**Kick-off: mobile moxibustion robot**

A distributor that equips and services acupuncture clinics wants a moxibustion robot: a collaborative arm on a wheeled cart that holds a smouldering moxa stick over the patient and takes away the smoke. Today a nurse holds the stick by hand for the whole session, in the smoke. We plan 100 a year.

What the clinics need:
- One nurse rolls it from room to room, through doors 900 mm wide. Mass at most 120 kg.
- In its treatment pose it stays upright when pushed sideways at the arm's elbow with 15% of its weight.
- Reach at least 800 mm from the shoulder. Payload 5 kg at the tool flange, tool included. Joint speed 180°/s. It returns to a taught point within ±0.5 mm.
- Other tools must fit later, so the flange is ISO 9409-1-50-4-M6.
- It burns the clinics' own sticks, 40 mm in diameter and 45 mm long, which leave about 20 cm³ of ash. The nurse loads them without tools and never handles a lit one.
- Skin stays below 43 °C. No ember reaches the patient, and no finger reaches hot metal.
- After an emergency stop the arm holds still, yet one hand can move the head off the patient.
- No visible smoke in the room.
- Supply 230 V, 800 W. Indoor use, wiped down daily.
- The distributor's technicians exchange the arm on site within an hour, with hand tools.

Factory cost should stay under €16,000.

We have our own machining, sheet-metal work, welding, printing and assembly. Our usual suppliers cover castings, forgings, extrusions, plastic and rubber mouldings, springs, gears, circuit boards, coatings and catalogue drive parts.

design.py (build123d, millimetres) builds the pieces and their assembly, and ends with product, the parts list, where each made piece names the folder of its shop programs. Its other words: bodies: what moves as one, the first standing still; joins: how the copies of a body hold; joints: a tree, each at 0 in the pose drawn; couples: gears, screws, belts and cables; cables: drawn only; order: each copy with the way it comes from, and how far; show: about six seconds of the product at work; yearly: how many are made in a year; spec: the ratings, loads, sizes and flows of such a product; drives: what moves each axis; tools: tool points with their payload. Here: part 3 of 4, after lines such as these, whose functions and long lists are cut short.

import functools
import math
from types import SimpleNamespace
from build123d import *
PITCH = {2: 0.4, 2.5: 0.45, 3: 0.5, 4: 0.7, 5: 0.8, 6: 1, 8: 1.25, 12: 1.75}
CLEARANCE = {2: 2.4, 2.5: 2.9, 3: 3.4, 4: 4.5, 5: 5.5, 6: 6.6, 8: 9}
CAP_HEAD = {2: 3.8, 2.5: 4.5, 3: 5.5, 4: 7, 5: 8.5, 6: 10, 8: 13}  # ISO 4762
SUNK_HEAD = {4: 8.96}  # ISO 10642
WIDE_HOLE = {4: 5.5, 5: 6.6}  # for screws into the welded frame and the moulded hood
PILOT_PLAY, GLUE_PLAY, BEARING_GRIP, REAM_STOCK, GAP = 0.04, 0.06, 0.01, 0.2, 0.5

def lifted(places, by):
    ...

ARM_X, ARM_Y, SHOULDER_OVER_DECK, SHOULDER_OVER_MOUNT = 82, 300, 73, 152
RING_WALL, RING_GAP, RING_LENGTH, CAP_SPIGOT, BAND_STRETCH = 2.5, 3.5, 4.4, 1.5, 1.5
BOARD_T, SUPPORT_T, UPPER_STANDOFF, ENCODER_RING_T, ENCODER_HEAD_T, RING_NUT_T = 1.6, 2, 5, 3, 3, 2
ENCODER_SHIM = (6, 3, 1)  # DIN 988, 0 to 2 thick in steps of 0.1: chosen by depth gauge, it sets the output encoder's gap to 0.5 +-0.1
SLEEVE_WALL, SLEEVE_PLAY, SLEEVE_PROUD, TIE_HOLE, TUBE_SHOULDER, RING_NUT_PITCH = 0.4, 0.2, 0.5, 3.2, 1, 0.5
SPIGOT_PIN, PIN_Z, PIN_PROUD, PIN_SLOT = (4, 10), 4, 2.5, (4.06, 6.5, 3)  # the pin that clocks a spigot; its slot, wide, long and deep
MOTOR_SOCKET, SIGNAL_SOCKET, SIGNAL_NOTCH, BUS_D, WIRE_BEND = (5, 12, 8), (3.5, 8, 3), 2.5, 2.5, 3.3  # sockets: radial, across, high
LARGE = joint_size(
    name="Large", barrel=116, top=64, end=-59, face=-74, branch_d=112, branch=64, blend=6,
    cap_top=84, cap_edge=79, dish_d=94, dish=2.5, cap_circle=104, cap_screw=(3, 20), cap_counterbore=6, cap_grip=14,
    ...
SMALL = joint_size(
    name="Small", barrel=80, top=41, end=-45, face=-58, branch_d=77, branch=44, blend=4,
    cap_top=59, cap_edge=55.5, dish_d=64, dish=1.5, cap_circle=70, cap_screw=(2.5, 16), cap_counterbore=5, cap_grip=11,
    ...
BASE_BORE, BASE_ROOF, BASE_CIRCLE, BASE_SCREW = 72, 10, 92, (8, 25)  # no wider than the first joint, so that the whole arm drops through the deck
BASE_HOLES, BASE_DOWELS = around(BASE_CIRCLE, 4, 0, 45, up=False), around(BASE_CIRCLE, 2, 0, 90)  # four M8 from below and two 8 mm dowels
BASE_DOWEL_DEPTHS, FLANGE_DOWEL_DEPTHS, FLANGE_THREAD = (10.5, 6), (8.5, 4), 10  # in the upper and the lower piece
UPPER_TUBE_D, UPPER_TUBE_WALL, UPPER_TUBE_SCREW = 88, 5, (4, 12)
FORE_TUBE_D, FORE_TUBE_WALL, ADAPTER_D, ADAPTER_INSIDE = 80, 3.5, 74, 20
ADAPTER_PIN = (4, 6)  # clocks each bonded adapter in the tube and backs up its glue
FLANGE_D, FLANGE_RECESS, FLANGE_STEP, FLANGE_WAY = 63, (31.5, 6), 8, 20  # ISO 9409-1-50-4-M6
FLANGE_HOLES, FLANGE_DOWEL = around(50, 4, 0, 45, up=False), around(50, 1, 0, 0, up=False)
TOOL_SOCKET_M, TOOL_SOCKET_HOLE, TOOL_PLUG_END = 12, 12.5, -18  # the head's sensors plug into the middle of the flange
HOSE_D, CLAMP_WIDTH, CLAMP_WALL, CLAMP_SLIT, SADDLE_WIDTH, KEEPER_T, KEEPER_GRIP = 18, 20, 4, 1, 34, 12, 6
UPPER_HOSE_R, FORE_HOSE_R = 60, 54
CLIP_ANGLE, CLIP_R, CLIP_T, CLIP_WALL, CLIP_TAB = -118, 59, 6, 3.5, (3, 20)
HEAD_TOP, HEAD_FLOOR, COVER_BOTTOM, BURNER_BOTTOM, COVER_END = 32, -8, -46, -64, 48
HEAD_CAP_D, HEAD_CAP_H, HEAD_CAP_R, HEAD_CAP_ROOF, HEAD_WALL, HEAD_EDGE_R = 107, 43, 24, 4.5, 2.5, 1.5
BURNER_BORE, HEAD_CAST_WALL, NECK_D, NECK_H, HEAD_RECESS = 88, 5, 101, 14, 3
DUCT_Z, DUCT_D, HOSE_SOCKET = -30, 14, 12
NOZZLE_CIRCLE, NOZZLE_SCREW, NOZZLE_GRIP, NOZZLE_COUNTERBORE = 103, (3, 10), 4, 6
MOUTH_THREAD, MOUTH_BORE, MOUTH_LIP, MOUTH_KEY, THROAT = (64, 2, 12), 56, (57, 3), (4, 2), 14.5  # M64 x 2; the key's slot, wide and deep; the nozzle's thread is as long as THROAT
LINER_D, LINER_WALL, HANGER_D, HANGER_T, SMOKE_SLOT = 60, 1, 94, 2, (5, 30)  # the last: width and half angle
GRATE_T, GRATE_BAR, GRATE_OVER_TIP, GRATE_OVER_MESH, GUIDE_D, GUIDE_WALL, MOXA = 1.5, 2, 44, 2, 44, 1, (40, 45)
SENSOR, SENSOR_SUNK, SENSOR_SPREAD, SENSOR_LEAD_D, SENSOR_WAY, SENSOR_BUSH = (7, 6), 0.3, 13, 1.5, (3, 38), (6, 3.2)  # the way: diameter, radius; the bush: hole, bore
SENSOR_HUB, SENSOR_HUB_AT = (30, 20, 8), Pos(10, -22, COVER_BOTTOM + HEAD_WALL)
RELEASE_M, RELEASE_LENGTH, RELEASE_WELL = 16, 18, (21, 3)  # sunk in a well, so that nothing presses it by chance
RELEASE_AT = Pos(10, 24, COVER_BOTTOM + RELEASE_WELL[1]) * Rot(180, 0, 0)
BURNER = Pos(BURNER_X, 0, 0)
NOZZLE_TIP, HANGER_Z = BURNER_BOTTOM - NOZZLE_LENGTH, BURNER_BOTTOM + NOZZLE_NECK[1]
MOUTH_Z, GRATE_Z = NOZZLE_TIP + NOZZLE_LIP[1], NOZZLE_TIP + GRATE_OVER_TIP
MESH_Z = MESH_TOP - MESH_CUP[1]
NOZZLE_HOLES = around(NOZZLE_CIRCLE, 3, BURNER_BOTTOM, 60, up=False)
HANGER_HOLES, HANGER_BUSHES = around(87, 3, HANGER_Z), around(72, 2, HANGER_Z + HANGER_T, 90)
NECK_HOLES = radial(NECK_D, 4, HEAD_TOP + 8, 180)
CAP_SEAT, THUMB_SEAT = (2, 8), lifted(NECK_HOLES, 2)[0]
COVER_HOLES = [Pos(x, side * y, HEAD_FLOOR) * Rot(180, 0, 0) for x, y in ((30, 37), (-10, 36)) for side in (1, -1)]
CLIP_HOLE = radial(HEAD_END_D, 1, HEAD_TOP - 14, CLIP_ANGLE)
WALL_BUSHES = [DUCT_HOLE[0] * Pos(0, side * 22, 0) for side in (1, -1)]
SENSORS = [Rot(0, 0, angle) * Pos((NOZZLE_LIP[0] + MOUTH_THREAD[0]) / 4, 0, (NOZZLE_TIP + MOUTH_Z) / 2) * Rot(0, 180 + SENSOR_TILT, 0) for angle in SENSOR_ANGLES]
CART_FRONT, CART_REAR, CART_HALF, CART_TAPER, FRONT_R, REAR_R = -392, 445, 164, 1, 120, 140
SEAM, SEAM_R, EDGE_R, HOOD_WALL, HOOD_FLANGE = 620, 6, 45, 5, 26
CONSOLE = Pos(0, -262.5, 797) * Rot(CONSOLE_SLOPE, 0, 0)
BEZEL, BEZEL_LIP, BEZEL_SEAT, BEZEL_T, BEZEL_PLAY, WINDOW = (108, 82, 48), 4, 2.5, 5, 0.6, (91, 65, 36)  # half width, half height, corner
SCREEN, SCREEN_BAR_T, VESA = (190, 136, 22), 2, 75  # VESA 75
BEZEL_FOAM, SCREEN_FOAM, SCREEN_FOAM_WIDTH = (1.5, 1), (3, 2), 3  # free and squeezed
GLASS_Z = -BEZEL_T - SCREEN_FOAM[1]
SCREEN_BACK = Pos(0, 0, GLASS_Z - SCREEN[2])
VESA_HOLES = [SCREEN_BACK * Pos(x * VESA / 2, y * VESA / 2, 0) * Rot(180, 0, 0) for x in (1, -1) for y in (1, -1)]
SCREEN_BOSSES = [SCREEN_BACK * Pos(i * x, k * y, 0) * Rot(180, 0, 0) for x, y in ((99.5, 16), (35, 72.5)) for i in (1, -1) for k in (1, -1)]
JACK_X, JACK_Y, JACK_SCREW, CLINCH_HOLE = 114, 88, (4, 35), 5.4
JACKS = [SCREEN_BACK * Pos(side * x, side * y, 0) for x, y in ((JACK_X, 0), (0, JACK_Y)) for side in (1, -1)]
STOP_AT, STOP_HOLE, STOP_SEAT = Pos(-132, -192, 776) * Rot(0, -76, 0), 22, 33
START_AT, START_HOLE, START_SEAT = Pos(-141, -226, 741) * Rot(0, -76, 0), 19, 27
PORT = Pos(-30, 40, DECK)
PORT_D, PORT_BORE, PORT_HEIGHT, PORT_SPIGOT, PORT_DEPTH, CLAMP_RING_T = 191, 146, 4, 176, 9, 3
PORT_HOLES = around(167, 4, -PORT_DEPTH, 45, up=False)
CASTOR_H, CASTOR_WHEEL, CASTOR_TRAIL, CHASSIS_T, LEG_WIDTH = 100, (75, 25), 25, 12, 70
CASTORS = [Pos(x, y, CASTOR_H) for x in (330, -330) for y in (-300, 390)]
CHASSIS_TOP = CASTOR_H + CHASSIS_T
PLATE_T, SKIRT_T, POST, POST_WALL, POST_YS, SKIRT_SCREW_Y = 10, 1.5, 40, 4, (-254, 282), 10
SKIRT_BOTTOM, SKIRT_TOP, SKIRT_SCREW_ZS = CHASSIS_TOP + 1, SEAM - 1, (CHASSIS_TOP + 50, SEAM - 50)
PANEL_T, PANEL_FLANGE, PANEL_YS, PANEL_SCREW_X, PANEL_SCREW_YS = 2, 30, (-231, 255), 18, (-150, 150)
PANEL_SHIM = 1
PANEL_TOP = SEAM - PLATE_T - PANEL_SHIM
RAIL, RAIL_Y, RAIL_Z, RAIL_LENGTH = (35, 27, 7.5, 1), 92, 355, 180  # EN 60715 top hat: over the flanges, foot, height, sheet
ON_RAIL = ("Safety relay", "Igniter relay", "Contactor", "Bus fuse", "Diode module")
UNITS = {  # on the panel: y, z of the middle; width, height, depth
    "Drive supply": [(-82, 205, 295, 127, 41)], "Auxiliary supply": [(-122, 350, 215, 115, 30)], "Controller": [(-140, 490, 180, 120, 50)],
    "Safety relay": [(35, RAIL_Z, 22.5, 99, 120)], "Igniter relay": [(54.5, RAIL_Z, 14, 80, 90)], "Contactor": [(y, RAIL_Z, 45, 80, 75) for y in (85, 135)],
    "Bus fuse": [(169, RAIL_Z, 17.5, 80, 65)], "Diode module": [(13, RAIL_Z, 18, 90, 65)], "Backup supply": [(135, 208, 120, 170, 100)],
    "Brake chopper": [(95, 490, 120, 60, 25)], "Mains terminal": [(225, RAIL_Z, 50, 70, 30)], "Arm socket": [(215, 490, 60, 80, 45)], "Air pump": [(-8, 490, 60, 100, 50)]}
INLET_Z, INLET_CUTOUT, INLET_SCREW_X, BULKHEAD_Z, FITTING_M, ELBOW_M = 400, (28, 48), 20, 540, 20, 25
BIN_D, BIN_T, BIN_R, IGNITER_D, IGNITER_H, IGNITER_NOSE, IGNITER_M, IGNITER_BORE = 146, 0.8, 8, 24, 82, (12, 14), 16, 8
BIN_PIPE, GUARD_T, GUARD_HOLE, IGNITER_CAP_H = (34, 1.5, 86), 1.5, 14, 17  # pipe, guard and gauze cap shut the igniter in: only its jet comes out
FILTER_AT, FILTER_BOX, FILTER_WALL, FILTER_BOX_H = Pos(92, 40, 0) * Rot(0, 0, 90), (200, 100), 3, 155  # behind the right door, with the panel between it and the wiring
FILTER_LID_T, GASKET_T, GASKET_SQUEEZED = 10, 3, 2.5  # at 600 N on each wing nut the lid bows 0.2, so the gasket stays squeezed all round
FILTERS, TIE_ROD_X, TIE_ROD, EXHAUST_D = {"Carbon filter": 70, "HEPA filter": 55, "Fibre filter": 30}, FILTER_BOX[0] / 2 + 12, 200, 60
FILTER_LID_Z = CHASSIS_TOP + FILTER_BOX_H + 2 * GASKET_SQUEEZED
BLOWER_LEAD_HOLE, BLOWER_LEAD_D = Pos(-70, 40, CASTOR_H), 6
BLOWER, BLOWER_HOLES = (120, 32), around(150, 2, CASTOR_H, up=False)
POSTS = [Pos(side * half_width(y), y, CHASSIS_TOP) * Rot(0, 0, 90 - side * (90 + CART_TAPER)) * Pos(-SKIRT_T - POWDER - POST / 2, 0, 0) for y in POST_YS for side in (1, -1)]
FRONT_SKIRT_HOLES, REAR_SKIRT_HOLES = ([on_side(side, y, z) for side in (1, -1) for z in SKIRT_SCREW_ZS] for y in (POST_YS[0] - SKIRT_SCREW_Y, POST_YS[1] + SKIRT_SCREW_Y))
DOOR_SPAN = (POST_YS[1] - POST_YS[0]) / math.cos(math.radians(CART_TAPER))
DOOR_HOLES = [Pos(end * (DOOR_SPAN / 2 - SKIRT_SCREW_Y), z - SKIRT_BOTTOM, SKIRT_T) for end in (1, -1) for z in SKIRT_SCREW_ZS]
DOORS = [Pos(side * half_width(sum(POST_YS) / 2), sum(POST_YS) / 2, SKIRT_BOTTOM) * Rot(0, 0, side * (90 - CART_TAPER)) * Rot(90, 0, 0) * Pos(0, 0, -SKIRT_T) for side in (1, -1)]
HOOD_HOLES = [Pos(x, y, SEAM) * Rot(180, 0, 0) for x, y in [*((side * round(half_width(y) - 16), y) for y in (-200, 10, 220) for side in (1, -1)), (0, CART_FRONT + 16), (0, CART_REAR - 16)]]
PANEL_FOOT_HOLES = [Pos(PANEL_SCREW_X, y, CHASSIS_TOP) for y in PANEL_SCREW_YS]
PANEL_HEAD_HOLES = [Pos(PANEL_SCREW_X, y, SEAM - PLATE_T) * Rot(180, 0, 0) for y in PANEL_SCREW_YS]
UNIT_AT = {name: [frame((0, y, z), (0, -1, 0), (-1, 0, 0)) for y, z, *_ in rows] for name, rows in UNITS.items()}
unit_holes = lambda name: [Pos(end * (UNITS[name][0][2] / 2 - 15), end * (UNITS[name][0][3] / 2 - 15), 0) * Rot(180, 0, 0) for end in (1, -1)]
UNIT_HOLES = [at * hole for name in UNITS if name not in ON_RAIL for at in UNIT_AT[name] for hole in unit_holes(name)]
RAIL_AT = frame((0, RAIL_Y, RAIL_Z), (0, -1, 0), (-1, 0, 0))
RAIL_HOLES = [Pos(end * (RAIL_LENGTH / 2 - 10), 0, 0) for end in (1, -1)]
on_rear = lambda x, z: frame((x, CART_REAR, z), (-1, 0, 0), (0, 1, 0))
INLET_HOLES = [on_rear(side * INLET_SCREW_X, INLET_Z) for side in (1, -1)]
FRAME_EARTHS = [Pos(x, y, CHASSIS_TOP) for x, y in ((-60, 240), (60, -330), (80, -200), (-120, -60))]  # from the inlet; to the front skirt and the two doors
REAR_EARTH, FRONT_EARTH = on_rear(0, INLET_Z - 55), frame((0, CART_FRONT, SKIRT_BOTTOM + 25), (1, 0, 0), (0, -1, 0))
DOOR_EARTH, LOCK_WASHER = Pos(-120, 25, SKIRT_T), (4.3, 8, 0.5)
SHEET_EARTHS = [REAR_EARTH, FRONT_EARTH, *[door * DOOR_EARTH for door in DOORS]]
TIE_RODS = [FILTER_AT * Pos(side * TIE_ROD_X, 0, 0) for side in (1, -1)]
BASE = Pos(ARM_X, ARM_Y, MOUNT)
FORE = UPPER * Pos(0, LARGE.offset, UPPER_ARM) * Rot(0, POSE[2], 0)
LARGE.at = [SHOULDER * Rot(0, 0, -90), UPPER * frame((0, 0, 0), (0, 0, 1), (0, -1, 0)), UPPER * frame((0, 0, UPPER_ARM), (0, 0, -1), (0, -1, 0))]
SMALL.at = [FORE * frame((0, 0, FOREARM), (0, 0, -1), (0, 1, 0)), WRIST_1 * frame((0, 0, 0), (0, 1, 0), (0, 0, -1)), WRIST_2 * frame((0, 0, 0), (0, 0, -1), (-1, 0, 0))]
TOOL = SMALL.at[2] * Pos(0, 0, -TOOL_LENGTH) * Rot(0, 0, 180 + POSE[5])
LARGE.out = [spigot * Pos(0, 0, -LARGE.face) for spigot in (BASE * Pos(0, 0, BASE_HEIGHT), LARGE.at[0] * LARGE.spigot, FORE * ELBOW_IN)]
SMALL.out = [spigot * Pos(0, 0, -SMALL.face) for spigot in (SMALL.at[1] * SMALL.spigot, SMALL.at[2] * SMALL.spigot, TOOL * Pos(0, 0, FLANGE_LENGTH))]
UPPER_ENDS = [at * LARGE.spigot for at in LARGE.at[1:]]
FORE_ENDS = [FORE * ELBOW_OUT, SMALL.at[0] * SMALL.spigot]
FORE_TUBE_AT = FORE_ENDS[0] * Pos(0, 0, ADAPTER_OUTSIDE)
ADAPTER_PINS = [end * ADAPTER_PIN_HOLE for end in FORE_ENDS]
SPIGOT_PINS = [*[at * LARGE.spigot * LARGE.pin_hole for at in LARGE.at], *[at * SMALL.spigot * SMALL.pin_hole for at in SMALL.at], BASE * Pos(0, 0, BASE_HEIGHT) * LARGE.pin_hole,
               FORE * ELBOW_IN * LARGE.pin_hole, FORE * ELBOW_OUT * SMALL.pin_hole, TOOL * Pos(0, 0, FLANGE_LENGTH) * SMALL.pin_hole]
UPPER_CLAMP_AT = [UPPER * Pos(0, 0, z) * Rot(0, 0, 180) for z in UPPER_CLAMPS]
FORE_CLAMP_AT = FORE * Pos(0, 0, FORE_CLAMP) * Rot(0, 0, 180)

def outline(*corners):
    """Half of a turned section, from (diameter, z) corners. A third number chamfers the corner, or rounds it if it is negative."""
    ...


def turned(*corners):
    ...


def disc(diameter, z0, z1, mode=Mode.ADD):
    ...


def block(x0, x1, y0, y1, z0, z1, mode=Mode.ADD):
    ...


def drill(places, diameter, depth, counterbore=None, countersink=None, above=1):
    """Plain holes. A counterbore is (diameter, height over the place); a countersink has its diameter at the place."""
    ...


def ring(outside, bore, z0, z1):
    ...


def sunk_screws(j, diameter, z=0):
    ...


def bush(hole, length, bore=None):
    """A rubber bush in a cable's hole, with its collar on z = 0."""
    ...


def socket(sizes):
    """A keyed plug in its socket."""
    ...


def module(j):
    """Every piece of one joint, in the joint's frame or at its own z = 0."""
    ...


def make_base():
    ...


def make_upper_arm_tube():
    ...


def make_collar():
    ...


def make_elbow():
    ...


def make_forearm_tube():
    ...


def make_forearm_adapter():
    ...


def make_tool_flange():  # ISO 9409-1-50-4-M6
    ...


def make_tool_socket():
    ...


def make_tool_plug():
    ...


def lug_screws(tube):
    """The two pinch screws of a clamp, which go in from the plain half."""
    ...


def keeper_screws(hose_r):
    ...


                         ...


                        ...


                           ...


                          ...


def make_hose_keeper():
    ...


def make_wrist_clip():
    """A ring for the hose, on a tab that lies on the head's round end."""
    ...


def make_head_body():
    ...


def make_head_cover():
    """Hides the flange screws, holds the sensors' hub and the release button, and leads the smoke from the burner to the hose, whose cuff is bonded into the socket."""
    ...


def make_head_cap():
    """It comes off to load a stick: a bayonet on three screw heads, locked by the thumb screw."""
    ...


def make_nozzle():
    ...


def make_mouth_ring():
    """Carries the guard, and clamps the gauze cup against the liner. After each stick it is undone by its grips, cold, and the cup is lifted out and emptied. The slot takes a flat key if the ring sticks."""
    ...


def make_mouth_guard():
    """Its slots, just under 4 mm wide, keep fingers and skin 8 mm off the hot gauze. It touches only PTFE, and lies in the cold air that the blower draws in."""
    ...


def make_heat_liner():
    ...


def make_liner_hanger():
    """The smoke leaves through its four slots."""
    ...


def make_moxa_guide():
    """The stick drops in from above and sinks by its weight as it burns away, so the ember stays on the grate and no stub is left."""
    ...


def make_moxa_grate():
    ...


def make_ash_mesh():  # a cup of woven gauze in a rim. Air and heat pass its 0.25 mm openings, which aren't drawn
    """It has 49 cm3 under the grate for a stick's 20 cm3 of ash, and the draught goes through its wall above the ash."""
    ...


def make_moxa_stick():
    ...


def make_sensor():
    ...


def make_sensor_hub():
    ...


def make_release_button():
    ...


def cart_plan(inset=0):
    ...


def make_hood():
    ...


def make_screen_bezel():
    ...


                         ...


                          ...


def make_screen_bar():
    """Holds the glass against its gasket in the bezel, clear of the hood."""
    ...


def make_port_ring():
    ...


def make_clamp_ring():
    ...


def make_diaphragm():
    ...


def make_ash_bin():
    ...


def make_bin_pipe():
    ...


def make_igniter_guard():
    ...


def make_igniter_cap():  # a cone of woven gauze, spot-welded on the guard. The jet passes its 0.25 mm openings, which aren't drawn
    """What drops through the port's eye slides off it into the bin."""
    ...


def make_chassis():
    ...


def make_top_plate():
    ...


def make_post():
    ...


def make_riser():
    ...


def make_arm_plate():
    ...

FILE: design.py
def skirt(y0, y1, holes, earth):
    with BuildPart() as part:
        with BuildSketch(Plane.XY.offset(SKIRT_BOTTOM)):
            add(cart_plan())
            add(cart_plan(SKIRT_T), mode=Mode.SUBTRACT)
            with Locations((0, (y0 + y1) / 2)):
                Rectangle(4 * CART_HALF, y1 - y0, mode=Mode.INTERSECT)
        extrude(amount=SKIRT_TOP - SKIRT_BOTTOM)
        drill(holes, WIDE_HOLE[4], SKIRT_T + 1)
        drill([earth], CLEARANCE[4], SKIRT_T + 1)
    return part.part


def make_front_skirt():
    return skirt(CART_FRONT - 1, POST_YS[0] - GAP, FRONT_SKIRT_HOLES, FRONT_EARTH)


def make_rear_skirt():
    with BuildPart() as part:
        add(skirt(POST_YS[1] + GAP, CART_REAR + 1, REAR_SKIRT_HOLES, REAR_EARTH))
        drill([on_rear(0, BULKHEAD_Z)], ELBOW_M + 0.5, SKIRT_T + 1)
        drill(INLET_HOLES, CLEARANCE[3], SKIRT_T + 1)
        with BuildSketch(on_rear(0, INLET_Z)):  # IEC 60320 C14 inlet with fuse and switch
            RectangleRounded(*INLET_CUTOUT, 2)
        extrude(amount=-2 * SKIRT_T, mode=Mode.SUBTRACT)
    return part.part


def make_door():
    with BuildPart() as part:
        with BuildSketch():
            RectangleRounded(DOOR_SPAN - 2 * GAP, SKIRT_TOP - SKIRT_BOTTOM, 2, align=(Align.CENTER, Align.MIN))
            with Locations((0, 70), (0, 300)), GridLocations(110, 12, 3, 5):
                SlotOverall(90, 4, mode=Mode.SUBTRACT)
            with Locations(*[(place.position.X, place.position.Y) for place in DOOR_HOLES]):
                Circle(WIDE_HOLE[4] / 2, mode=Mode.SUBTRACT)
            with Locations((DOOR_EARTH.position.X, DOOR_EARTH.position.Y)):
                Circle(CLEARANCE[4] / 2, mode=Mode.SUBTRACT)
        extrude(amount=SKIRT_T)
    return part.part


def make_equipment_panel():
    z0, z1 = CHASSIS_TOP, PANEL_TOP
    with BuildPart() as part:
        with BuildSketch(Plane.XZ.offset(-PANEL_YS[1])) as section:
            Polygon((0, z0), (PANEL_FLANGE, z0), (PANEL_FLANGE, z0 + PANEL_T), (PANEL_T, z0 + PANEL_T), (PANEL_T, z1 - PANEL_T), (PANEL_FLANGE, z1 - PANEL_T), (PANEL_FLANGE, z1), (0, z1), align=None)
            fillet(section.vertices().group_by(Axis.X)[1], PANEL_T)
            fillet(section.vertices().group_by(Axis.X)[0], 2 * PANEL_T)
        extrude(amount=PANEL_YS[1] - PANEL_YS[0])
        drill(lifted(PANEL_FOOT_HOLES + lifted(PANEL_HEAD_HOLES, PANEL_SHIM), PANEL_T), WIDE_HOLE[5], PANEL_T)
        drill(lifted(UNIT_HOLES, PANEL_T) + [RAIL_AT * place for place in RAIL_HOLES], CLEARANCE[4], PANEL_T)
    return part.part


def filter_size(margin):
    return [size + 2 * margin for size in FILTER_BOX]


def make_filter_box():
    with BuildPart() as part:
        with BuildSketch():
            RectangleRounded(*FILTER_BOX, 2 * FILTER_WALL)
            RectangleRounded(*filter_size(-FILTER_WALL), FILTER_WALL, mode=Mode.SUBTRACT)
        extrude(amount=FILTER_BOX_H)
    return part.part


def filter_end(thickness, hole=None):
    """Lid and gaskets share an outline, with an ear for each tie rod."""
    with BuildPart() as part:
        with BuildSketch() as plan:
            RectangleRounded(*filter_size(3), 9)
            SlotCenterToCenter(2 * TIE_ROD_X, 22)
            fillet([v for v in plan.vertices() if abs(abs(v.X) - FILTER_BOX[0] / 2 - 3) < 0.01 and abs(v.Y) < 12], 5)
            if hole:
                Circle(hole / 2, mode=Mode.SUBTRACT)
            else:
                RectangleRounded(*filter_size(-12), 9, mode=Mode.SUBTRACT)
            with GridLocations(2 * TIE_ROD_X, 0, 2, 1):
                Circle(CLEARANCE[6] / 2, mode=Mode.SUBTRACT)
        extrude(amount=thickness)
    return part.part


def make_filter_lid(): return filter_end(FILTER_LID_T, FITTING_M)  # tapped M20 x 1.5 for the hose fitting
def make_filter_gasket(): return filter_end(GASKET_T)


# ---- the cart's bought parts
def filter_pack(height):
    with BuildPart() as part:
        with BuildSketch():
            RectangleRounded(*filter_size(-FILTER_WALL - 0.2), FILTER_WALL)
        extrude(amount=height)
        with Locations((0, 0, height)):
            Box(*filter_size(-13), 20, mode=Mode.SUBTRACT)
            with GridLocations(10, 0, 17, 1):
                Box(4, filter_size(-13)[1], 36, mode=Mode.SUBTRACT)
    return part.part


def make_blower():
    d, height = BLOWER
    with BuildPart() as part:
        disc(d, CASTOR_H - height, CASTOR_H)
        block(0, d / 2, 0, d / 2 + 8, CASTOR_H - height, CASTOR_H)
        with BuildSketch(Plane.XY.offset(CASTOR_H)):
            SlotCenterToCenter(2 * BLOWER_HOLES[0].position.X, 12)
        extrude(amount=-4)
        disc(d - 20, CASTOR_H - height + 2, CASTOR_H - 2, Mode.SUBTRACT)
        disc(EXHAUST_D, CASTOR_H - 2, CASTOR_H, Mode.SUBTRACT)
        block(9, d / 2 - 2, 0, d, CASTOR_H - height + 2, CASTOR_H - 5, Mode.SUBTRACT)
        disc(36, CASTOR_H - height + 1, CASTOR_H - 8)
        drill(lifted(BLOWER_HOLES, 4), CLEARANCE[4], 4)
    return part.part


AXLE = Pos(0, CASTOR_TRAIL, CASTOR_WHEEL[0] / 2 - CASTOR_H) * Rot(0, 90, 0)


def make_castor_fork():
    width, axle = CASTOR_WHEEL[1] + 1, AXLE.position
    with BuildPart() as part:
        with BuildSketch(Plane.YZ):
            with BuildLine():
                Polyline((axle.Y + 12, axle.Z), (27, -14), (-22, -14), (axle.Y - 12, axle.Z))
                ThreePointArc((axle.Y - 12, axle.Z), (axle.Y, axle.Z - 12), (axle.Y + 12, axle.Z))
            make_face()
        extrude(amount=width / 2 + 3, both=True)
        block(-width / 2, width / 2, -60, 60, -CASTOR_H, -20, Mode.SUBTRACT)
        block(-12, 12, 25, 62, -18, -15)  # brake pedal
        disc(56, -15, 0)
        disc(12, 0, CHASSIS_T)
        with Locations(AXLE):
            disc(8, -width / 2 - 5, width / 2 + 5)
    return part.part


def make_castor_wheel():
    d, width = CASTOR_WHEEL
    return turned((8.1, -width / 2), (d, -width / 2, -7), (d, width / 2, -7), (8.1, width / 2))


def cabinet_unit(name):
    _, _, wide, high, deep = UNITS[name][0]
    with BuildPart() as part:
        block(-wide / 2, wide / 2, -high / 2, high / 2, 0, deep)
        chamfer(part.edges().group_by(Axis.Z)[-1], 2)
        if name in ON_RAIL:  # a hook over the rail's upper flange, a sprung catch under the lower one
            half, top = RAIL[0] / 2, RAIL[2]
            block(-wide, wide, -high, high, 0, top - 3.5, Mode.SUBTRACT)
            block(-wide, wide, 0.6 - half, half - 0.6, 0, top, Mode.SUBTRACT)
            block(-wide, wide, -half - 0.1, half + 0.1, top - RAIL[3] - 0.1, top, Mode.SUBTRACT)
            for y in (-half - 3.1, -half - 0.1):
                block(-wide, wide, y, y + 1.5, top - 4 if y < -half - 1 else top, top + 16, Mode.SUBTRACT)
        else:
            drill(unit_holes(name), 4, 8)
    return part.part


def make_rail():
    wide, foot, high, sheet = RAIL
    with BuildPart() as part:
        block(-RAIL_LENGTH / 2, RAIL_LENGTH / 2, -foot / 2, foot / 2, 0, high)
        block(-RAIL_LENGTH / 2, RAIL_LENGTH / 2, -wide / 2, wide / 2, high - sheet, high)
        block(-RAIL_LENGTH, RAIL_LENGTH, sheet - foot / 2, foot / 2 - sheet, sheet, high, Mode.SUBTRACT)
        drill(lifted(RAIL_HOLES, sheet), CLEARANCE[4], sheet)
    return part.part


def make_touch_screen():
    with BuildPart() as part:
        block(-SCREEN[0] / 2, SCREEN[0] / 2, -SCREEN[1] / 2, SCREEN[1] / 2, GLASS_Z - SCREEN[2], GLASS_Z)
        fillet(part.edges().filter_by(Axis.Z), 4)
        drill(VESA_HOLES, 4, 8)
    return part.part


def make_stop_button():
    return turned((0, -30), (STOP_HOLE, -30), (STOP_HOLE, 0), (28, 0), (28, 3, 1), (17, 3), (17, 8), (30, 8, -1), (30, 17, -3), (0, 18))


def make_start_button():
    return turned((0, -26), (START_HOLE, -26), (START_HOLE, 0), (22, 0), (22, 5, 1.5), (15, 5), (15, 4), (0, 4))


def hex_nut(size, flats, height):
    with BuildPart() as part:
        with BuildSketch():
            RegularPolygon(flats / 2, 6, major_radius=False)
            Circle(size / 2, mode=Mode.SUBTRACT)
        extrude(amount=height)
    return part.part


def make_mains_inlet():
    wide, high = INLET_CUTOUT
    with BuildPart() as part:
        with BuildSketch():
            RectangleRounded(2 * INLET_SCREW_X + 10, high + 6, 4)
        extrude(amount=3)
        with BuildSketch():
            RectangleRounded(wide - 0.6, high - 0.6, 2)
        extrude(amount=-45)
        block(-12, 12, -21, -5, -14, 3, Mode.SUBTRACT)
        block(-9, 9, 8, 20, 3, 6)
        drill([Pos(side * INLET_SCREW_X, 0, 3) for side in (1, -1)], CLEARANCE[3], 3)
    return part.part

def make_hose_fitting():
    """A straight bulkhead socket for the hose."""
    return turned((DUCT_D, -12), (FITTING_M, -12), (FITTING_M, 0), (27, 0), (27, 22, 1.5), (HOSE_D + 0.2, 22), (HOSE_D + 0.2, 8), (DUCT_D, 8))


def make_hose_elbow():
    """A bulkhead elbow: one hose comes down into it, the other leaves its threaded end."""
    with BuildPart() as part:
        disc(ELBOW_M, -14, 0)
        disc(30, 0, 45)
        with Locations(Pos(0, 0, 30) * Rot(-90, 0, 0)):
            disc(27, 0, 32)
            disc(DUCT_D - 1, 0, 32, Mode.SUBTRACT)
            disc(HOSE_D + 0.2, 18, 32, Mode.SUBTRACT)
        disc(DUCT_D, -14, 39, Mode.SUBTRACT)
        disc(HOSE_D + 0.2, -14, 0, Mode.SUBTRACT)
    return part.part


def make_igniter():
    """The air pump blows through its bore: 150 W heat 0.3 g of air a second by 500 K."""
    nose, top = IGNITER_NOSE[0], IGNITER_H + IGNITER_NOSE[1]
    return turned((IGNITER_BORE, -PLATE_T - 12), (IGNITER_M, -PLATE_T - 12), (IGNITER_M, 0), (IGNITER_D, 0), (IGNITER_D, IGNITER_H, 2), (nose, IGNITER_H), (nose, top, 0.5), (IGNITER_BORE, top))


# ================================================================ standard fasteners
@functools.cache
def cap_screw(size, length):  # ISO 4762
    with BuildPart() as part:
        revolve(outline((0, -length), (size, -length, 0.12 * size), (size, 0), (CAP_HEAD[size], 0), (CAP_HEAD[size], size, 0.1 * size), (0, size)), Axis.Z)
        with BuildSketch(Plane.XY.offset(size)):
            RegularPolygon(0.4 * size, 6, major_radius=False)
        extrude(amount=-0.55 * size, mode=Mode.SUBTRACT)
    return part.part


@functools.cache
def sunk_screw(size, length):  # ISO 10642
    with BuildPart() as part:
        revolve(outline((0, -length), (size, -length, 0.1 * size), (size, (size - SUNK_HEAD[size]) / 2), (SUNK_HEAD[size], 0), (0, 0)), Axis.Z)
        with BuildSketch():
            RegularPolygon(0.32 * size, 6, major_radius=False)
        extrude(amount=-0.44 * size, mode=Mode.SUBTRACT)
    return part.part


@functools.cache
def button_screw(size, length):  # ISO 7380
    with BuildPart() as part:
        revolve(outline((0, -length), (size, -length, 0.12 * size), (size, 0), (1.9 * size, 0), (1.9 * size, 0.1 * size), (1.7 * size, 0.22 * size), (0.8 * size, 0.55 * size), (0, 0.55 * size)), Axis.Z)
        with BuildSketch(Plane.XY.offset(0.55 * size)):
            RegularPolygon(0.31 * size, 6, major_radius=False)
        extrude(amount=-0.33 * size, mode=Mode.SUBTRACT)
    return part.part


@functools.cache
def tapping_screw(length):  # ST2.9, pan head
    return turned((0, -length), (0.6, -length), (2.9, 2.3 - length), (2.9, 0), (5.5, 0), (5.5, 2.4, -1), (0, 2.4))


@functools.cache
def dowel(size, length):  # ISO 2338
    return turned((0, 0), (size, 0, 0.1 * size), (size, length, 0.1 * size), (0, length))


@functools.cache
def make_jack_screw():  # ISO 4017 M4, threaded up to its head
    size, length = JACK_SCREW
    with BuildPart() as part:
        revolve(outline((0, -length), (size, -length, 0.12 * size), (size, 0), (0, 0)), Axis.Z)
        with BuildSketch():
            RegularPolygon(7 / 2, 6, major_radius=False)
        extrude(amount=2.8)
    return part.part


def make_clinch_nut():  # M4
    return turned((4, -0.9), (CLINCH_HOLE, -0.9), (CLINCH_HOLE, 0), (7.9, 0), (7.9, 2), (4, 2))


def make_thumb_screw():  # DIN 464 M3
    return turned((0, -8), (3, -8, 0.3), (3, 0), (6, 0), (6, 3), (12, 3, 0.4), (12, 5.5, 0.4), (0, 5.5))


def make_wing_nut():  # DIN 315 M6
    with BuildPart() as part:
        Cone(6, 4.8, 7.8, align=(Align.CENTER, Align.CENTER, Align.MIN))
        with BuildSketch(Plane.XZ):
            Polygon((-5.4, 2.8), (5.4, 2.8), (11.8, 7.8), (15, 13.8), (10.2, 15.6), (4, 7.8), (-4, 7.8), (-10.2, 15.6), (-15, 13.8), (-11.8, 7.8), align=None)
        extrude(amount=1.2, both=True)
        disc(6, 0, 16, Mode.SUBTRACT)
    return part.part


# ================================================================ assembly
def each(frames, places=(Pos(),)):
    return [at * place for at in frames for place in places]


if __name__ == "__main__":
    L, S, large, small = LARGE, SMALL, module(LARGE), module(SMALL)
    post, door, gasket, fork, wheel = make_post(), make_door(), make_filter_gasket(), make_castor_fork(), make_castor_wheel()
    collar, adapter, saddle, strap, keeper = make_collar(), make_forearm_adapter(), make_upper_saddle(), make_upper_strap(), make_hose_keeper()
    motor_socket, signal_socket, shim, sensor, clinch_nut = socket(MOTOR_SOCKET), socket(SIGNAL_SOCKET), ring(*ENCODER_SHIM[:2], 0, ENCODER_SHIM[2]), make_sensor(), make_clinch_nut()
    hanger_bush, wall_bush = (bush(SENSOR_BUSH[0], length, SENSOR_BUSH[1]) for length in (HANGER_T, HEAD_CAST_WALL))
    contactor, tie_rod, wing_nut, insert = cabinet_unit("Contactor"), turned((0, 0), (6, 0), (6, -TIE_ROD, 0.6), (0, -TIE_ROD)), make_wing_nut(), ring(5, 4, -4, 0)
    filter_floor = CHASSIS_TOP + GASKET_SQUEEZED
    assembly = Compound(children=[
        Pos() * make_chassis(),  # Chassis-1
        *[at * post for at in POSTS],  # Post
        Pos() * make_top_plate(),  # Top plate-1
        Pos(ARM_X, ARM_Y, SEAM) * make_riser(),  # Riser-1
        BASE * make_arm_plate(),  # Arm plate-1
        *[at * fork for at in CASTORS],  # Castor fork
        *[at * AXLE * wheel for at in CASTORS],  # Castor wheel
        Pos() * make_equipment_panel(),  # Equipment panel-1
        *[at * cap_screw(5, 10) for at in lifted(PANEL_FOOT_HOLES + lifted(PANEL_HEAD_HOLES, PANEL_SHIM), PANEL_T)],  # Panel screw
        *[at * ring(10, 5.3, 0, PANEL_SHIM) for at in PANEL_HEAD_HOLES],  # Panel shim
        RAIL_AT * make_rail(),  # Rail-1
        *[RAIL_AT * at * button_screw(4, 8) for at in lifted(RAIL_HOLES, RAIL[3])],  # Rail screw
        *[RAIL_AT * at * hex_nut(4, 7, 3.2) for at in lifted(RAIL_HOLES, -PANEL_T - 3.2)],  # Rail nut
        *[at * cabinet_unit("Drive supply") for at in UNIT_AT["Drive supply"]],  # Drive supply
        *[at * cabinet_unit("Auxiliary supply") for at in UNIT_AT["Auxiliary supply"]],  # Auxiliary supply
        *[at * cabinet_unit("Controller") for at in UNIT_AT["Controller"]],  # Controller
        *[at * cabinet_unit("Safety relay") for at in UNIT_AT["Safety relay"]],  # Safety relay
        *[at * cabinet_unit("Igniter relay") for at in UNIT_AT["Igniter relay"]],  # Igniter relay
        *[at * contactor for at in UNIT_AT["Contactor"]],  # Contactor
        *[at * cabinet_unit("Brake chopper") for at in UNIT_AT["Brake chopper"]],  # Brake chopper
        *[at * cabinet_unit("Mains terminal") for at in UNIT_AT["Mains terminal"]],  # Mains terminal
        *[at * cabinet_unit("Bus fuse") for at in UNIT_AT["Bus fuse"]],  # Bus fuse
        *[at * cabinet_unit("Diode module") for at in UNIT_AT["Diode module"]],  # Diode module
        *[at * cabinet_unit("Backup supply") for at in UNIT_AT["Backup supply"]],  # Backup supply
        *[at * cabinet_unit("Arm socket") for at in UNIT_AT["Arm socket"]],  # Arm socket
        *[at * cabinet_unit("Air pump") for at in UNIT_AT["Air pump"]],  # Air pump
        *[at * cap_screw(4, 8) for at in lifted(UNIT_HOLES, PANEL_T)],  # Unit screw
        FILTER_AT * make_blower(),  # Blower-1
        *[FILTER_AT * at * cap_screw(4, 12) for at in lifted(BLOWER_HOLES, 4)],  # Blower screw
        *[FILTER_AT * Pos(0, 0, z) * gasket for z in (CHASSIS_TOP - 0.25, FILTER_LID_Z - GASKET_T + 0.25)],  # Filter gasket
        FILTER_AT * Pos(0, 0, filter_floor) * make_filter_box(),  # Filter box-1
        FILTER_AT * Pos(0, 0, filter_floor) * filter_pack(FILTERS["Carbon filter"]),  # Carbon filter-1
        FILTER_AT * Pos(0, 0, filter_floor + FILTERS["Carbon filter"]) * filter_pack(FILTERS["HEPA filter"]),  # HEPA filter-1
        FILTER_AT * Pos(0, 0, filter_floor + FILTERS["Carbon filter"] + FILTERS["HEPA filter"]) * filter_pack(FILTERS["Fibre filter"]),  # Fibre filter-1
        FILTER_AT * Pos(0, 0, FILTER_LID_Z) * make_filter_lid(),  # Filter lid-1
        FILTER_AT * Pos(0, 0, FILTER_LID_Z + FILTER_LID_T) * make_hose_fitting(),  # Hose fitting-1
        *[at * Pos(0, 0, CASTOR_H + TIE_ROD) * tie_rod for at in TIE_RODS],  # Tie rod
        *[at * Pos(0, 0, FILTER_LID_Z + FILTER_LID_T) * Rot(0, 0, 90) * wing_nut for at in TIE_RODS],  # Wing nut
        Pos(PORT.position.X, PORT.position.Y, SEAM) * make_igniter(),  # Igniter-1
        Pos(PORT.position.X, PORT.position.Y, SEAM - PLATE_T - 6) * hex_nut(IGNITER_M, 22, 6),  # Igniter nut-1
        Pos(PORT.position.X, PORT.position.Y, SEAM) * make_ash_bin(),  # Ash bin-1
        Pos(PORT.position.X, PORT.position.Y, SEAM) * make_bin_pipe(),  # Bin pipe-1
        Pos(PORT.position.X, PORT.position.Y, SEAM + BIN_T + BIN_PIPE[2]) * make_igniter_guard(),  # Igniter guard-1
        Pos(PORT.position.X, PORT.position.Y, SEAM + BIN_T + BIN_PIPE[2] + GUARD_T) * make_igniter_cap(),  # Igniter cap-1
        Pos() * make_front_skirt(),  # Front skirt-1
        Pos() * make_rear_skirt(),  # Rear skirt-1
        *[at * door for at in DOORS],  # Door
        *[at * button_screw(4, 6) for at in FRONT_SKIRT_HOLES + REAR_SKIRT_HOLES + each(DOORS, DOOR_HOLES)],  # Skirt screw
        on_rear(0, INLET_Z) * make_mains_inlet(),  # Mains inlet-1
        *[at * button_screw(3, 8) for at in lifted(INLET_HOLES, 3)],  # Inlet screw
        *[at * hex_nut(3, 5.5, 2.4) for at in lifted(INLET_HOLES, -SKIRT_T - 2.4)],  # Inlet nut
        *[at * ring(*LOCK_WASHER[1::-1], 0, LOCK_WASHER[2]) for at in FRAME_EARTHS + lifted(SHEET_EARTHS, -SKIRT_T - LOCK_WASHER[2])],  # Earth washer
        *[at * button_screw(4, 8) for at in lifted(FRAME_EARTHS, LOCK_WASHER[2]) + SHEET_EARTHS],  # Earth screw
        *[at * hex_nut(4, 7, 3.2) for at in lifted(SHEET_EARTHS, -SKIRT_T - LOCK_WASHER[2] - 3.2)],  # Earth nut
        BLOWER_LEAD_HOLE * Pos(0, 0, CHASSIS_T) * bush(BLOWER_LEAD_D, CHASSIS_T),  # Grommet-1
        on_rear(0, BULKHEAD_Z) * make_hose_elbow(),  # Hose elbow-1
        on_rear(0, BULKHEAD_Z) * Pos(0, 0, -SKIRT_T - 5) * hex_nut(ELBOW_M, 30, 5),  # Elbow nut-1
        Pos() * make_hood(),  # Hood-1
        *[at * insert for at in HOOD_HOLES],  # Hood insert
        *[at * cap_screw(4, 14) for at in lifted(HOOD_HOLES, PLATE_T)],  # Hood screw
        CONSOLE * make_screen_bezel(),  # Screen bezel-1
        CONSOLE * Pos(0, 0, -BEZEL_SEAT + BEZEL_FOAM[1] - BEZEL_FOAM[0]) * make_bezel_gasket(),  # Bezel gasket-1
        CONSOLE * Pos(0, 0, -BEZEL_T - SCREEN_FOAM[0]) * make_screen_gasket(),  # Screen gasket-1
        CONSOLE * make_touch_screen(),  # Touch screen-1
        CONSOLE * SCREEN_BACK * Pos(0, 0, -SCREEN_BAR_T) * make_screen_bar(),  # Screen bar-1
        *[CONSOLE * at * clinch_nut for at in JACKS],  # Clinch nut
        *[CONSOLE * Pos(at.position.X, at.position.Y, -HOOD_WALL - JACK_SCREW[1]) * Rot(180, 0, 0) * make_jack_screw() for at in JACKS],  # Jack screw
        *[CONSOLE * at * hex_nut(4, 7, 3.2) for at in lifted(JACKS, -SCREEN_BAR_T - 3.2)],  # Jack nut
        *[CONSOLE * at * tapping_screw(9.5) for at in lifted(SCREEN_BOSSES, SCREEN_BAR_T)],  # Screen screw
        *[CONSOLE * at * cap_screw(4, 8) for at in lifted(VESA_HOLES, SCREEN_BAR_T)],  # VESA screw
        STOP_AT * make_stop_button(),  # Stop button-1
        STOP_AT * Pos(0, 0, -HOOD_WALL - 4) * hex_nut(STOP_HOLE, 26, 4),  # Stop button nut-1
        START_AT * make_start_button(),  # Start button-1
        START_AT * Pos(0, 0, -HOOD_WALL - 3) * hex_nut(START_HOLE, 22, 3),  # Start button nut-1
        PORT * make_port_ring(),  # Port ring-1
        PORT * make_diaphragm(),  # Diaphragm-1
        PORT * make_clamp_ring(),  # Clamp ring-1
        *[PORT * at * tapping_screw(9.5) for at in lifted(PORT_HOLES, CLAMP_RING_T)],  # Port screw
        BASE * make_base(),  # Base-1
        *[BASE * at * cap_screw(*BASE_SCREW) for at in lifted(BASE_HOLES, PLATE_T)],  # Base screw
        *[BASE * at * dowel(8, 16) for at in lifted(BASE_DOWELS, -BASE_DOWEL_DEPTHS[1])],  # Base dowel
        *[at * dowel(*SPIGOT_PIN) for at in lifted(SPIGOT_PINS, PIN_PROUD - SPIGOT_PIN[1])],  # Spigot pin
        *[at * large.housing for at in L.at],  # Large housing
        *[at * Pos(0, 0, L.seal_z) * large.seal for at in L.at],  # Large shaft seal
        *[at * large.outer for at in each(L.at, [Pos(0, 0, L.front_bearing), Pos(0, 0, L.rear_bearing)])],  # Large bearing outer
        *[at * large.inner for at in each(L.at, [Pos(0, 0, L.front_bearing), Pos(0, 0, L.rear_bearing)])],  # Large bearing inner
        *[at * large.stator for at in L.at],  # Large stator
        *[at * large.magnets for at in L.at],  # Large magnet ring
        *[at * large.shaft for at in L.at],  # Large rotor shaft
        *[at * Pos(0, 0, L.rear_bearing + L.bearing[2]) * large.washer for at in L.at],  # Large wave washer
        *[at * large.plate for at in L.at],  # Large motor plate
        *[at * large.bush for at in each(L.at, L.lead_hole)],  # Large lead bush
        *[at * cap_screw(*L.plate_screw) for at in each(L.at, lifted(L.plate_holes, L.plate_t))],  # Large plate screw
        *[at * large.case for at in L.at],  # Large reducer case
        *[at * large.wave for at in L.at],  # Large wave generator
        *[at * large.flexspline for at in L.out],  # Large flexspline
        *[at * Pos(0, 0, L.shaft_tip + L.seal[1] + GAP) * Rot(180, 0, 0) * large.output_seal for at in L.out],  # Large output seal
        *[at * cap_screw(*L.reducer_screw) for at in each(L.at, lifted(L.reducer_holes, L.reducer_flange[1]))],  # Large reducer screw
        *[at * dowel(*L.dowel) for at in each(L.out, lifted(L.output_dowel, L.cup_floor_t - L.dowel[1]))],  # Large output dowel
        *[at * large.flange for at in L.out],  # Large output flange
        *[at * large.tube for at in L.out],  # Large cable tube
        *[at * large.sleeve for at in L.out],  # Large wire sleeve
        *[at * cap_screw(*L.output_screw) for at in each(L.out, lifted(L.output_holes, L.cup_floor_t))],  # Large output screw
        *[at * sunk_screw(*L.radial_screw) for at in each(L.out, sunk_screws(L, L.head_d, L.face))],  # Large joint screw
        *[at * large.band for at in L.out],  # Large gap band
        *[at * large.brake for at in L.at],  # Large brake
        *[at * large.disc for at in L.at],  # Large brake disc
        *[at * cap_screw(*L.brake_screw) for at in each(L.at, lifted(L.brake_holes, L.brake[1]))],  # Large brake screw
        *[at * large.rotor_ring for at in L.at],  # Large rotor encoder ring
        *[at * Pos(0, 0, L.rotor_nut_z) * large.rotor_nut for at in L.at],  # Large rotor nut
        *[at * large.rotor_head for at in L.at],  # Large rotor encoder head
        *[at * cap_screw(2, 6) for at in each(L.at, lifted(L.rotor_head_holes, ENCODER_RING_T))],  # Large rotor encoder screw
        *[at * large.lower_standoff for at in each(L.at, L.standoff_holes)],  # Large lower standoff
        *[at * Pos(0, 0, L.board_z) * large.board for at in L.at],  # Large drive board
        *[at * large.harness_socket for at in each(L.at, L.harness_sockets)],  # Large harness socket
        *[at * motor_socket for at in each(L.at, L.motor_socket)],  # Large motor socket
        *[at * signal_socket for at in each(L.at, L.signal_sockets)],  # Large signal socket
        *[at * large.upper_standoff for at in each(L.at, lifted(L.standoff_holes, L.standoff + BOARD_T))],  # Large upper standoff
        *[at * shim for at in each(L.at, lifted(L.standoff_holes, L.standoff + BOARD_T + UPPER_STANDOFF))],  # Large encoder shim
        *[at * large.output_ring for at in L.out],  # Large output encoder ring
        *[at * large.output_head for at in L.at],  # Large output encoder head
        *[at * Pos(0, 0, L.support_z) * large.support for at in L.at],  # Large support plate
        *[at * Pos(0, 0, L.tube_bearing_z) * large.tube_outer for at in L.at],  # Large tube bearing outer
        *[at * Pos(0, 0, L.tube_bearing_z) * large.tube_inner for at in L.out],  # Large tube bearing inner
        *[at * Pos(0, 0, L.tube_nut_z) * large.tube_nut for at in L.out],  # Large tube nut
        *[at * L.tie * large.tie for at in L.at],  # Large harness tie
        *[at * cap_screw(2, 5) for at in each(L.at, lifted(L.output_head_holes, SUPPORT_T))],  # Large output encoder screw
        *[at * cap_screw(L.board_m, 6) for at in each(L.at, lifted(L.standoff_holes, L.support_z + SUPPORT_T - L.plate_top))],  # Large support screw
        *[at * Pos(0, 0, L.top - (RING_LENGTH - RING_GAP) / 2) * large.cap_ring for at in L.at],  # Large cap ring
        *[at * large.cap for at in L.at],  # Large cap
        *[at * cap_screw(*L.cap_screw) for at in each(L.at, lifted(L.cap_holes, L.cap_grip))],  # Large cap screw
        *[at * small.housing for at in S.at],  # Small housing
        *[at * Pos(0, 0, S.seal_z) * small.seal for at in S.at],  # Small shaft seal
        *[at * small.outer for at in each(S.at, [Pos(0, 0, S.front_bearing), Pos(0, 0, S.rear_bearing)])],  # Small bearing outer
        *[at * small.inner for at in each(S.at, [Pos(0, 0, S.front_bearing), Pos(0, 0, S.rear_bearing)])],  # Small bearing inner
        *[at * small.stator for at in S.at],  # Small stator
        *[at * small.magnets for at in S.at],  # Small magnet ring
        *[at * small.shaft for at in S.at],  # Small rotor shaft
        *[at * Pos(0, 0, S.rear_bearing + S.bearing[2]) * small.washer for at in S.at],  # Small wave washer
        *[at * small.plate for at in S.at],  # Small motor plate
        *[at * small.bush for at in each(S.at, S.lead_hole)],  # Small lead bush
        *[at * cap_screw(*S.plate_screw) for at in each(S.at, lifted(S.plate_holes, S.plate_t))],  # Small plate screw
        *[at * small.case for at in S.at],  # Small reducer case
        *[at * small.wave for at in S.at],  # Small wave generator
        *[at * small.flexspline for at in S.out],  # Small flexspline
        *[at * Pos(0, 0, S.shaft_tip + S.seal[1] + GAP) * Rot(180, 0, 0) * small.output_seal for at in S.out],  # Small output seal
        *[at * cap_screw(*S.reducer_screw) for at in each(S.at, lifted(S.reducer_holes, S.reducer_flange[1]))],  # Small reducer screw
        *[at * dowel(*S.dowel) for at in each(S.out, lifted(S.output_dowel, S.cup_floor_t - S.dowel[1]))],  # Small output dowel
        *[at * small.flange for at in S.out],  # Small output flange
        *[at * small.tube for at in S.out],  # Small cable tube
        *[at * small.sleeve for at in S.out],  # Small wire sleeve
        *[at * cap_screw(*S.output_screw) for at in each(S.out, lifted(S.output_holes, S.cup_floor_t))],  # Small output screw
        *[at * sunk_screw(*S.radial_screw) for at in each(S.out, sunk_screws(S, S.head_d, S.face))],  # Small joint screw
        *[at * small.band for at in S.out],  # Small gap band
        *[at * small.brake for at in S.at],  # Small brake
        *[at * small.disc for at in S.at],  # Small brake disc
        *[at * cap_screw(*S.brake_screw) for at in each(S.at, lifted(S.brake_holes, S.brake[1]))],  # Small brake screw
        *[at * small.rotor_ring for at in S.at],  # Small rotor encoder ring
        *[at * Pos(0, 0, S.rotor_nut_z) * small.rotor_nut for at in S.at],  # Small rotor nut
        *[at * small.rotor_head for at in S.at],  # Small rotor encoder head
        *[at * cap_screw(2, 6) for at in each(S.at, lifted(S.rotor_head_holes, ENCODER_RING_T))],  # Small rotor encoder screw
        *[at * small.lower_standoff for at in each(S.at, S.standoff_holes)],  # Small lower standoff
        *[at * Pos(0, 0, S.board_z) * small.board for at in S.at],  # Small drive board
        *[at * small.harness_socket for at in each(S.at, S.harness_sockets)],  # Small harness socket
        *[at * motor_socket for at in each(S.at, S.motor_socket)],  # Small motor socket
        *[at * signal_socket for at in each(S.at, S.signal_sockets)],  # Small signal socket
        *[at * small.upper_standoff for at in each(S.at, lifted(S.standoff_holes, S.standoff + BOARD_T))],  # Small upper standoff
        *[at * shim for at in each(S.at, lifted(S.standoff_holes, S.standoff + BOARD_T + UPPER_STANDOFF))],  # Small encoder shim
        *[at * small.output_ring for at in S.out],  # Small output encoder ring
        *[at * small.output_head for at in S.at],  # Small output encoder head
        *[at * Pos(0, 0, S.support_z) * small.support for at in S.at],  # Small support plate
        *[at * Pos(0, 0, S.tube_bearing_z) * small.tube_outer for at in S.at],  # Small tube bearing outer
        *[at * Pos(0, 0, S.tube_bearing_z) * small.tube_inner for at in S.out],  # Small tube bearing inner
        *[at * Pos(0, 0, S.tube_nut_z) * small.tube_nut for at in S.out],  # Small tube nut
        *[at * S.tie * small.tie for at in S.at],  # Small harness tie
        *[at * cap_screw(2, 5) for at in each(S.at, lifted(S.output_head_holes, SUPPORT_T))],  # Small output encoder screw
        *[at * cap_screw(S.board_m, 6) for at in each(S.at, lifted(S.standoff_holes, S.support_z + SUPPORT_T - S.plate_top))],  # Small support screw
        *[at * Pos(0, 0, S.top - (RING_LENGTH - RING_GAP) / 2) * small.cap_ring for at in S.at],  # Small cap ring
        *[at * small.cap for at in S.at],  # Small cap
        *[at * cap_screw(*S.cap_screw) for at in each(S.at, lifted(S.cap_holes, S.cap_grip))],  # Small cap screw
        UPPER_ENDS[0] * make_upper_arm_tube(),  # Upper arm tube-1
        *[at * sunk_screw(*UPPER_TUBE_SCREW) for at in each(UPPER_ENDS, sunk_screws(L, UPPER_TUBE_D))],  # Tube screw
        *[at * collar for at in UPPER_ENDS],  # Collar
        FORE * make_elbow(),  # Elbow-1
        FORE_TUBE_AT * make_forearm_tube(),  # Forearm tube-1
        *[at * adapter for at in FORE_ENDS],  # Forearm adapter
        *[at * dowel(*ADAPTER_PIN) for at in lifted(ADAPTER_PINS, -ADAPTER_PIN[1] - 0.1)],  # Adapter pin
        *[at * sunk_screw(*S.radial_screw) for at in each(FORE_ENDS, sunk_screws(S, S.cup_d))],  # Adapter screw
        *[at * Pos(0, 0, -S.face) * small.band for at in FORE_ENDS],  # Small gap band
        TOOL * make_tool_flange(),  # Tool flange-1
        TOOL * make_tool_socket(),  # Tool socket-1
        TOOL * Pos(0, 0, 2 * FLANGE_STEP) * hex_nut(TOOL_SOCKET_M, 17, 3),  # Tool socket nut-1
        TOOL * make_tool_plug(),  # Tool plug-1
        TOOL * Pos(0, 0, -FLANGE_DOWEL_DEPTHS[1]) * Pos(FLANGE_DOWEL[0].position) * dowel(6, 12),  # Flange dowel-1
        TOOL * make_head_body(),  # Head body-1
        *[TOOL * at * cap_screw(6, 16) for at in lifted(FLANGE_HOLES, -HEAD_FLOOR)],  # Flange screw
        TOOL * make_head_cover(),  # Head cover-1
        *[TOOL * at * cap_screw(3, 10) for at in lifted(COVER_HOLES, 4)],  # Cover screw
        TOOL * RELEASE_AT * make_release_button(),  # Release button-1
        TOOL * RELEASE_AT * Pos(0, 0, -HEAD_WALL - 3) * hex_nut(RELEASE_M, 19, 3),  # Release button nut-1
        TOOL * SENSOR_HUB_AT * make_sensor_hub(),  # Sensor hub-1
        *[TOOL * BURNER * at * sensor for at in lifted(SENSORS[:2], -SENSOR_SUNK)],  # Heat sensor
        *[TOOL * BURNER * at * sensor for at in lifted(SENSORS[2:], -SENSOR_SUNK)],  # Distance sensor
        *[TOOL * at * wall_bush for at in WALL_BUSHES],  # Wall bush
        *[TOOL * BURNER * at * hanger_bush for at in HANGER_BUSHES],  # Hanger bush
        TOOL * BURNER * Pos(0, 0, HANGER_Z) * make_liner_hanger(),  # Liner hanger-1
        TOOL * BURNER * make_heat_liner(),  # Heat liner-1
        *[TOOL * BURNER * at * tapping_screw(9.5) for at in lifted(HANGER_HOLES, HANGER_T)],  # Hanger screw
        TOOL * BURNER * make_moxa_guide(),  # Moxa guide-1
        TOOL * BURNER * Pos(0, 0, GRATE_Z) * make_moxa_grate(),  # Moxa grate-1
        TOOL * BURNER * Pos(0, 0, GRATE_Z + GRATE_T) * make_moxa_stick(),  # Moxa stick-1
        TOOL * BURNER * make_head_cap(),  # Head cap-1
        TOOL * BURNER * THUMB_SEAT * make_thumb_screw(),  # Thumb screw-1
        *[TOOL * BURNER * at * cap_screw(3, 6) for at in NECK_HOLES[1:]],  # Head cap screw
        TOOL * BURNER * Pos(0, 0, MESH_Z) * make_ash_mesh(),  # Ash mesh-1
        TOOL * BURNER * make_nozzle(),  # Nozzle-1
        *[TOOL * BURNER * at * cap_screw(*NOZZLE_SCREW) for at in lifted(NOZZLE_HOLES, NOZZLE_GRIP)],  # Nozzle screw
        TOOL * BURNER * make_mouth_ring(),  # Mouth ring-1
        TOOL * BURNER * Pos(0, 0, MOUTH_Z + MOUTH_LIP[1]) * make_mouth_guard(),  # Mouth guard-1

        TOOL * Rot(0, 0, CLIP_ANGLE) * make_wrist_clip(),  # Wrist clip-1
        TOOL * lifted(CLIP_HOLE, CLIP_TAB[0])[0] * button_screw(3, 8),  # Clip screw-1
        *[at * saddle for at in UPPER_CLAMP_AT],  # Upper saddle
        *[at * strap for at in UPPER_CLAMP_AT],  # Upper strap
        FORE_CLAMP_AT * make_forearm_saddle(),  # Forearm saddle-1
        FORE_CLAMP_AT * make_forearm_strap(),  # Forearm strap-1
        *[at * keeper for at in each(UPPER_CLAMP_AT, [Pos(UPPER_HOSE_R, 0, 0)]) + [FORE_CLAMP_AT * Pos(FORE_HOSE_R, 0, 0)]],  # Hose keeper
        *[at * tapping_screw(13) for at in each(UPPER_CLAMP_AT, lug_screws(UPPER_TUBE_D)) + each([FORE_CLAMP_AT], lug_screws(FORE_TUBE_D))],  # Pinch screw
        *[at * tapping_screw(13) for at in each(UPPER_CLAMP_AT, keeper_screws(UPPER_HOSE_R)) + each([FORE_CLAMP_AT], keeper_screws(FORE_HOSE_R))],  # Keeper screw
    ])


# ================================================================ product
def copies(name, count=1, first=1):
    return [f"{name}-{k}" for k in range(first, first + count)]


def spot(place, *point):
    return [round(v, 3) for v in (place * Pos(*(point or (0, 0, 0)))).position]


def way(place, *direction):
    return [round(v, 6) for v in (place * Pos(*direction)).position - place.position]


def made(finish, **materials):
    return {name.replace("_", " "): {"folder": name.lower(), "material": material, "finish": finish} for name, material in materials.items()}


def bought(name, finish, grams, material="steel", **more):
    return {"bought": name, "finish": finish, "material": material, "grams": grams, **more}


def threads(places, size, depth, male=False, pitch=None):
    return [{"male": male, "d": size, "pitch": pitch or PITCH[size], "from": spot(place), "to": spot(place, 0, 0, -depth)} for place in places]


def standard(norm, size, length):
    return {"bought": f"{norm} M{size}x{length}"}


WHITE, GREY, ORANGE, HEAD_GREY = "#ecebe4", "#b4bab8", "#e2491a", "#9a9ea2"
ALUMINIUM, CAST, SHEET, STEEL, STAINLESS = "aluminium 6061-T6", "aluminium A356", "aluminium 5052-H32", "mild steel S235", "stainless steel 304"


def joint_pieces(j):
    g, n = j.grams, j.name
    spacer = lambda length: bought(f"hexagon spacer M{j.board_m} x {length}, male and female", "brass", round(0.15 * length, 1), "brass",
                                   threads=threads([Pos()], j.board_m, j.stud, male=True) + threads([Pos(0, 0, length)], j.board_m, 4.5))
    increments, absolute = "incremental magnetic ring encoder 3.3 V, 4096 lines", "absolute magnetic ring encoder 3.3 V, 19 bit"
    nut = lambda size: bought(f"slotted ring nut M{size} x {RING_NUT_PITCH}, {RING_NUT_T} thick", "blackened steel", round(0.1 * size, 1), threads=threads([Pos(0, 0, RING_NUT_T)], size, RING_NUT_T, pitch=RING_NUT_PITCH))
    tube_bearing, (amps, peak_amps) = "thin-section ball bearing {} ({} x {} x {})".format(j.tube_bearing_name, *j.tube_bearing), j.harness_amps
    own = {
        "housing": (CAST, f"{WHITE} paint"), "cap": (ALUMINIUM, f"{WHITE} paint"), "output flange": (ALUMINIUM, "aluminium"), "motor plate": (ALUMINIUM, "aluminium"),
        "rotor shaft": ("alloy steel 42CrMo4", "steel"), "cable tube": (STAINLESS, "stainless steel"), "wire sleeve": ("PA12", "white plastic"), "support plate": (SHEET, "aluminium"),
        "drive board": ("FR4", "green plastic"), "cap ring": ("silicone", f"{ORANGE} rubber"), "gap band": ("silicone", f"{WHITE} rubber")}
    parts = {name: {"folder": f"{n} {name}".lower().replace(" ", "_"), "material": material, "finish": finish} for name, (material, finish) in own.items()}
    parts |= {
        "shaft seal": bought(f"rotary lip seal {j.nose_d} x {j.seal[0]} x {j.seal[1]}", "black rubber", 2, "rubber NBR"),
        "output seal": bought(f"rotary lip seal {j.tip_d} x {j.output_pilot} x {j.seal[1]}", "black rubber", 1, "rubber NBR"),
        "rotor nut": nut(j.nose_d), "tube nut": nut(j.tube[0]),
        **{f"tube bearing {name}": bought(tube_bearing, "steel", round(0.1 * j.tube[0], 1)) for name in ("outer", "inner")},
        "lead bush": bought(f"rubber cable bush {j.lead_hole_d} mm", "black rubber", 0.1, "rubber NBR"),
        "harness tie": bought("cable tie 2.5 mm with push-in foot", "black plastic", 0.3, "PA6"),
        "bearing outer": {"bought": j.bearing_name}, "bearing inner": {"bought": j.bearing_name},
        "wave washer": bought(f"bearing wave washer {j.bearing[1]}, 2 mm free height", "blackened steel", g["washer"], "spring steel", flexible=True),
        "stator": bought(j.motor, "copper", g["stator"]), "magnet ring": bought(j.motor, "blackened steel", g["rotor"]),
        "reducer case": bought(j.reducer, "steel", g["fixed"]), "wave generator": bought(j.reducer, "steel", g["wave"]),
        "flexspline": bought(j.reducer, "steel", g["output"], threads=threads(j.output_holes, j.output_screw[0], 9)),
        "brake": bought(j.brake_name, "zinc steel", g["brake"], threads=threads(j.rotor_head_holes, 2, 4.5)), "brake disc": bought(j.brake_name, "dark grey plastic", g["disc"]),
        "rotor encoder ring": bought(increments, "black plastic", 10), "rotor encoder head": bought(increments, "green plastic", 3, "FR4"),
        "output encoder ring": bought(absolute, "black plastic", 6), "output encoder head": bought(absolute, "green plastic", 5, "FR4", threads=threads(j.output_head_holes, 2, ENCODER_HEAD_T)),
        "lower standoff": spacer(j.standoff), "upper standoff": spacer(UPPER_STANDOFF),
        "encoder shim": bought("shim ring DIN 988 {1} x {0}, thickness to suit".format(*ENCODER_SHIM), "steel", 0.17),
        "harness socket": bought(f"keyed plug and socket, 2 poles {amps} A ({peak_amps} A peak) and {len(j.harness_pins) - 2} poles 3 A for the bus cable", "yellow plastic", 3, "PA6"),
        "motor socket": bought("keyed plug and socket, 3 poles 15 A (30 A peak)", "yellow plastic", 2, "PA6"),
        "signal socket": bought("keyed plug and socket, 5 poles 1 A, 1.25 mm pitch", "white plastic", 0.3, "PA6"),
        "plate screw": standard("ISO4762", *j.plate_screw), "reducer screw": standard("ISO4762", *j.reducer_screw), "output screw": standard("ISO4762", *j.output_screw),
        "joint screw": standard("ISO10642", *j.radial_screw), "brake screw": standard("ISO4762", *j.brake_screw), "cap screw": standard("ISO4762", *j.cap_screw),
        "rotor encoder screw": standard("ISO4762", 2, 6), "output encoder screw": standard("ISO4762", 2, 5), "support screw": standard("ISO4762", j.board_m, 6),
        "output dowel": {"bought": "ISO2338 {}x{}".format(*j.dowel)}}
    parts["rotor shaft"]["threads"] = threads([Pos(0, 0, j.shaft_top)], j.nose_d, RING_NUT_T + 1, True, RING_NUT_PITCH)
    parts["cable tube"]["threads"] = threads([Pos(0, 0, j.tube_top)], j.tube[0], RING_NUT_T + 1, True, RING_NUT_PITCH)
    return {f"{n} {name}": piece for name, piece in parts.items()}
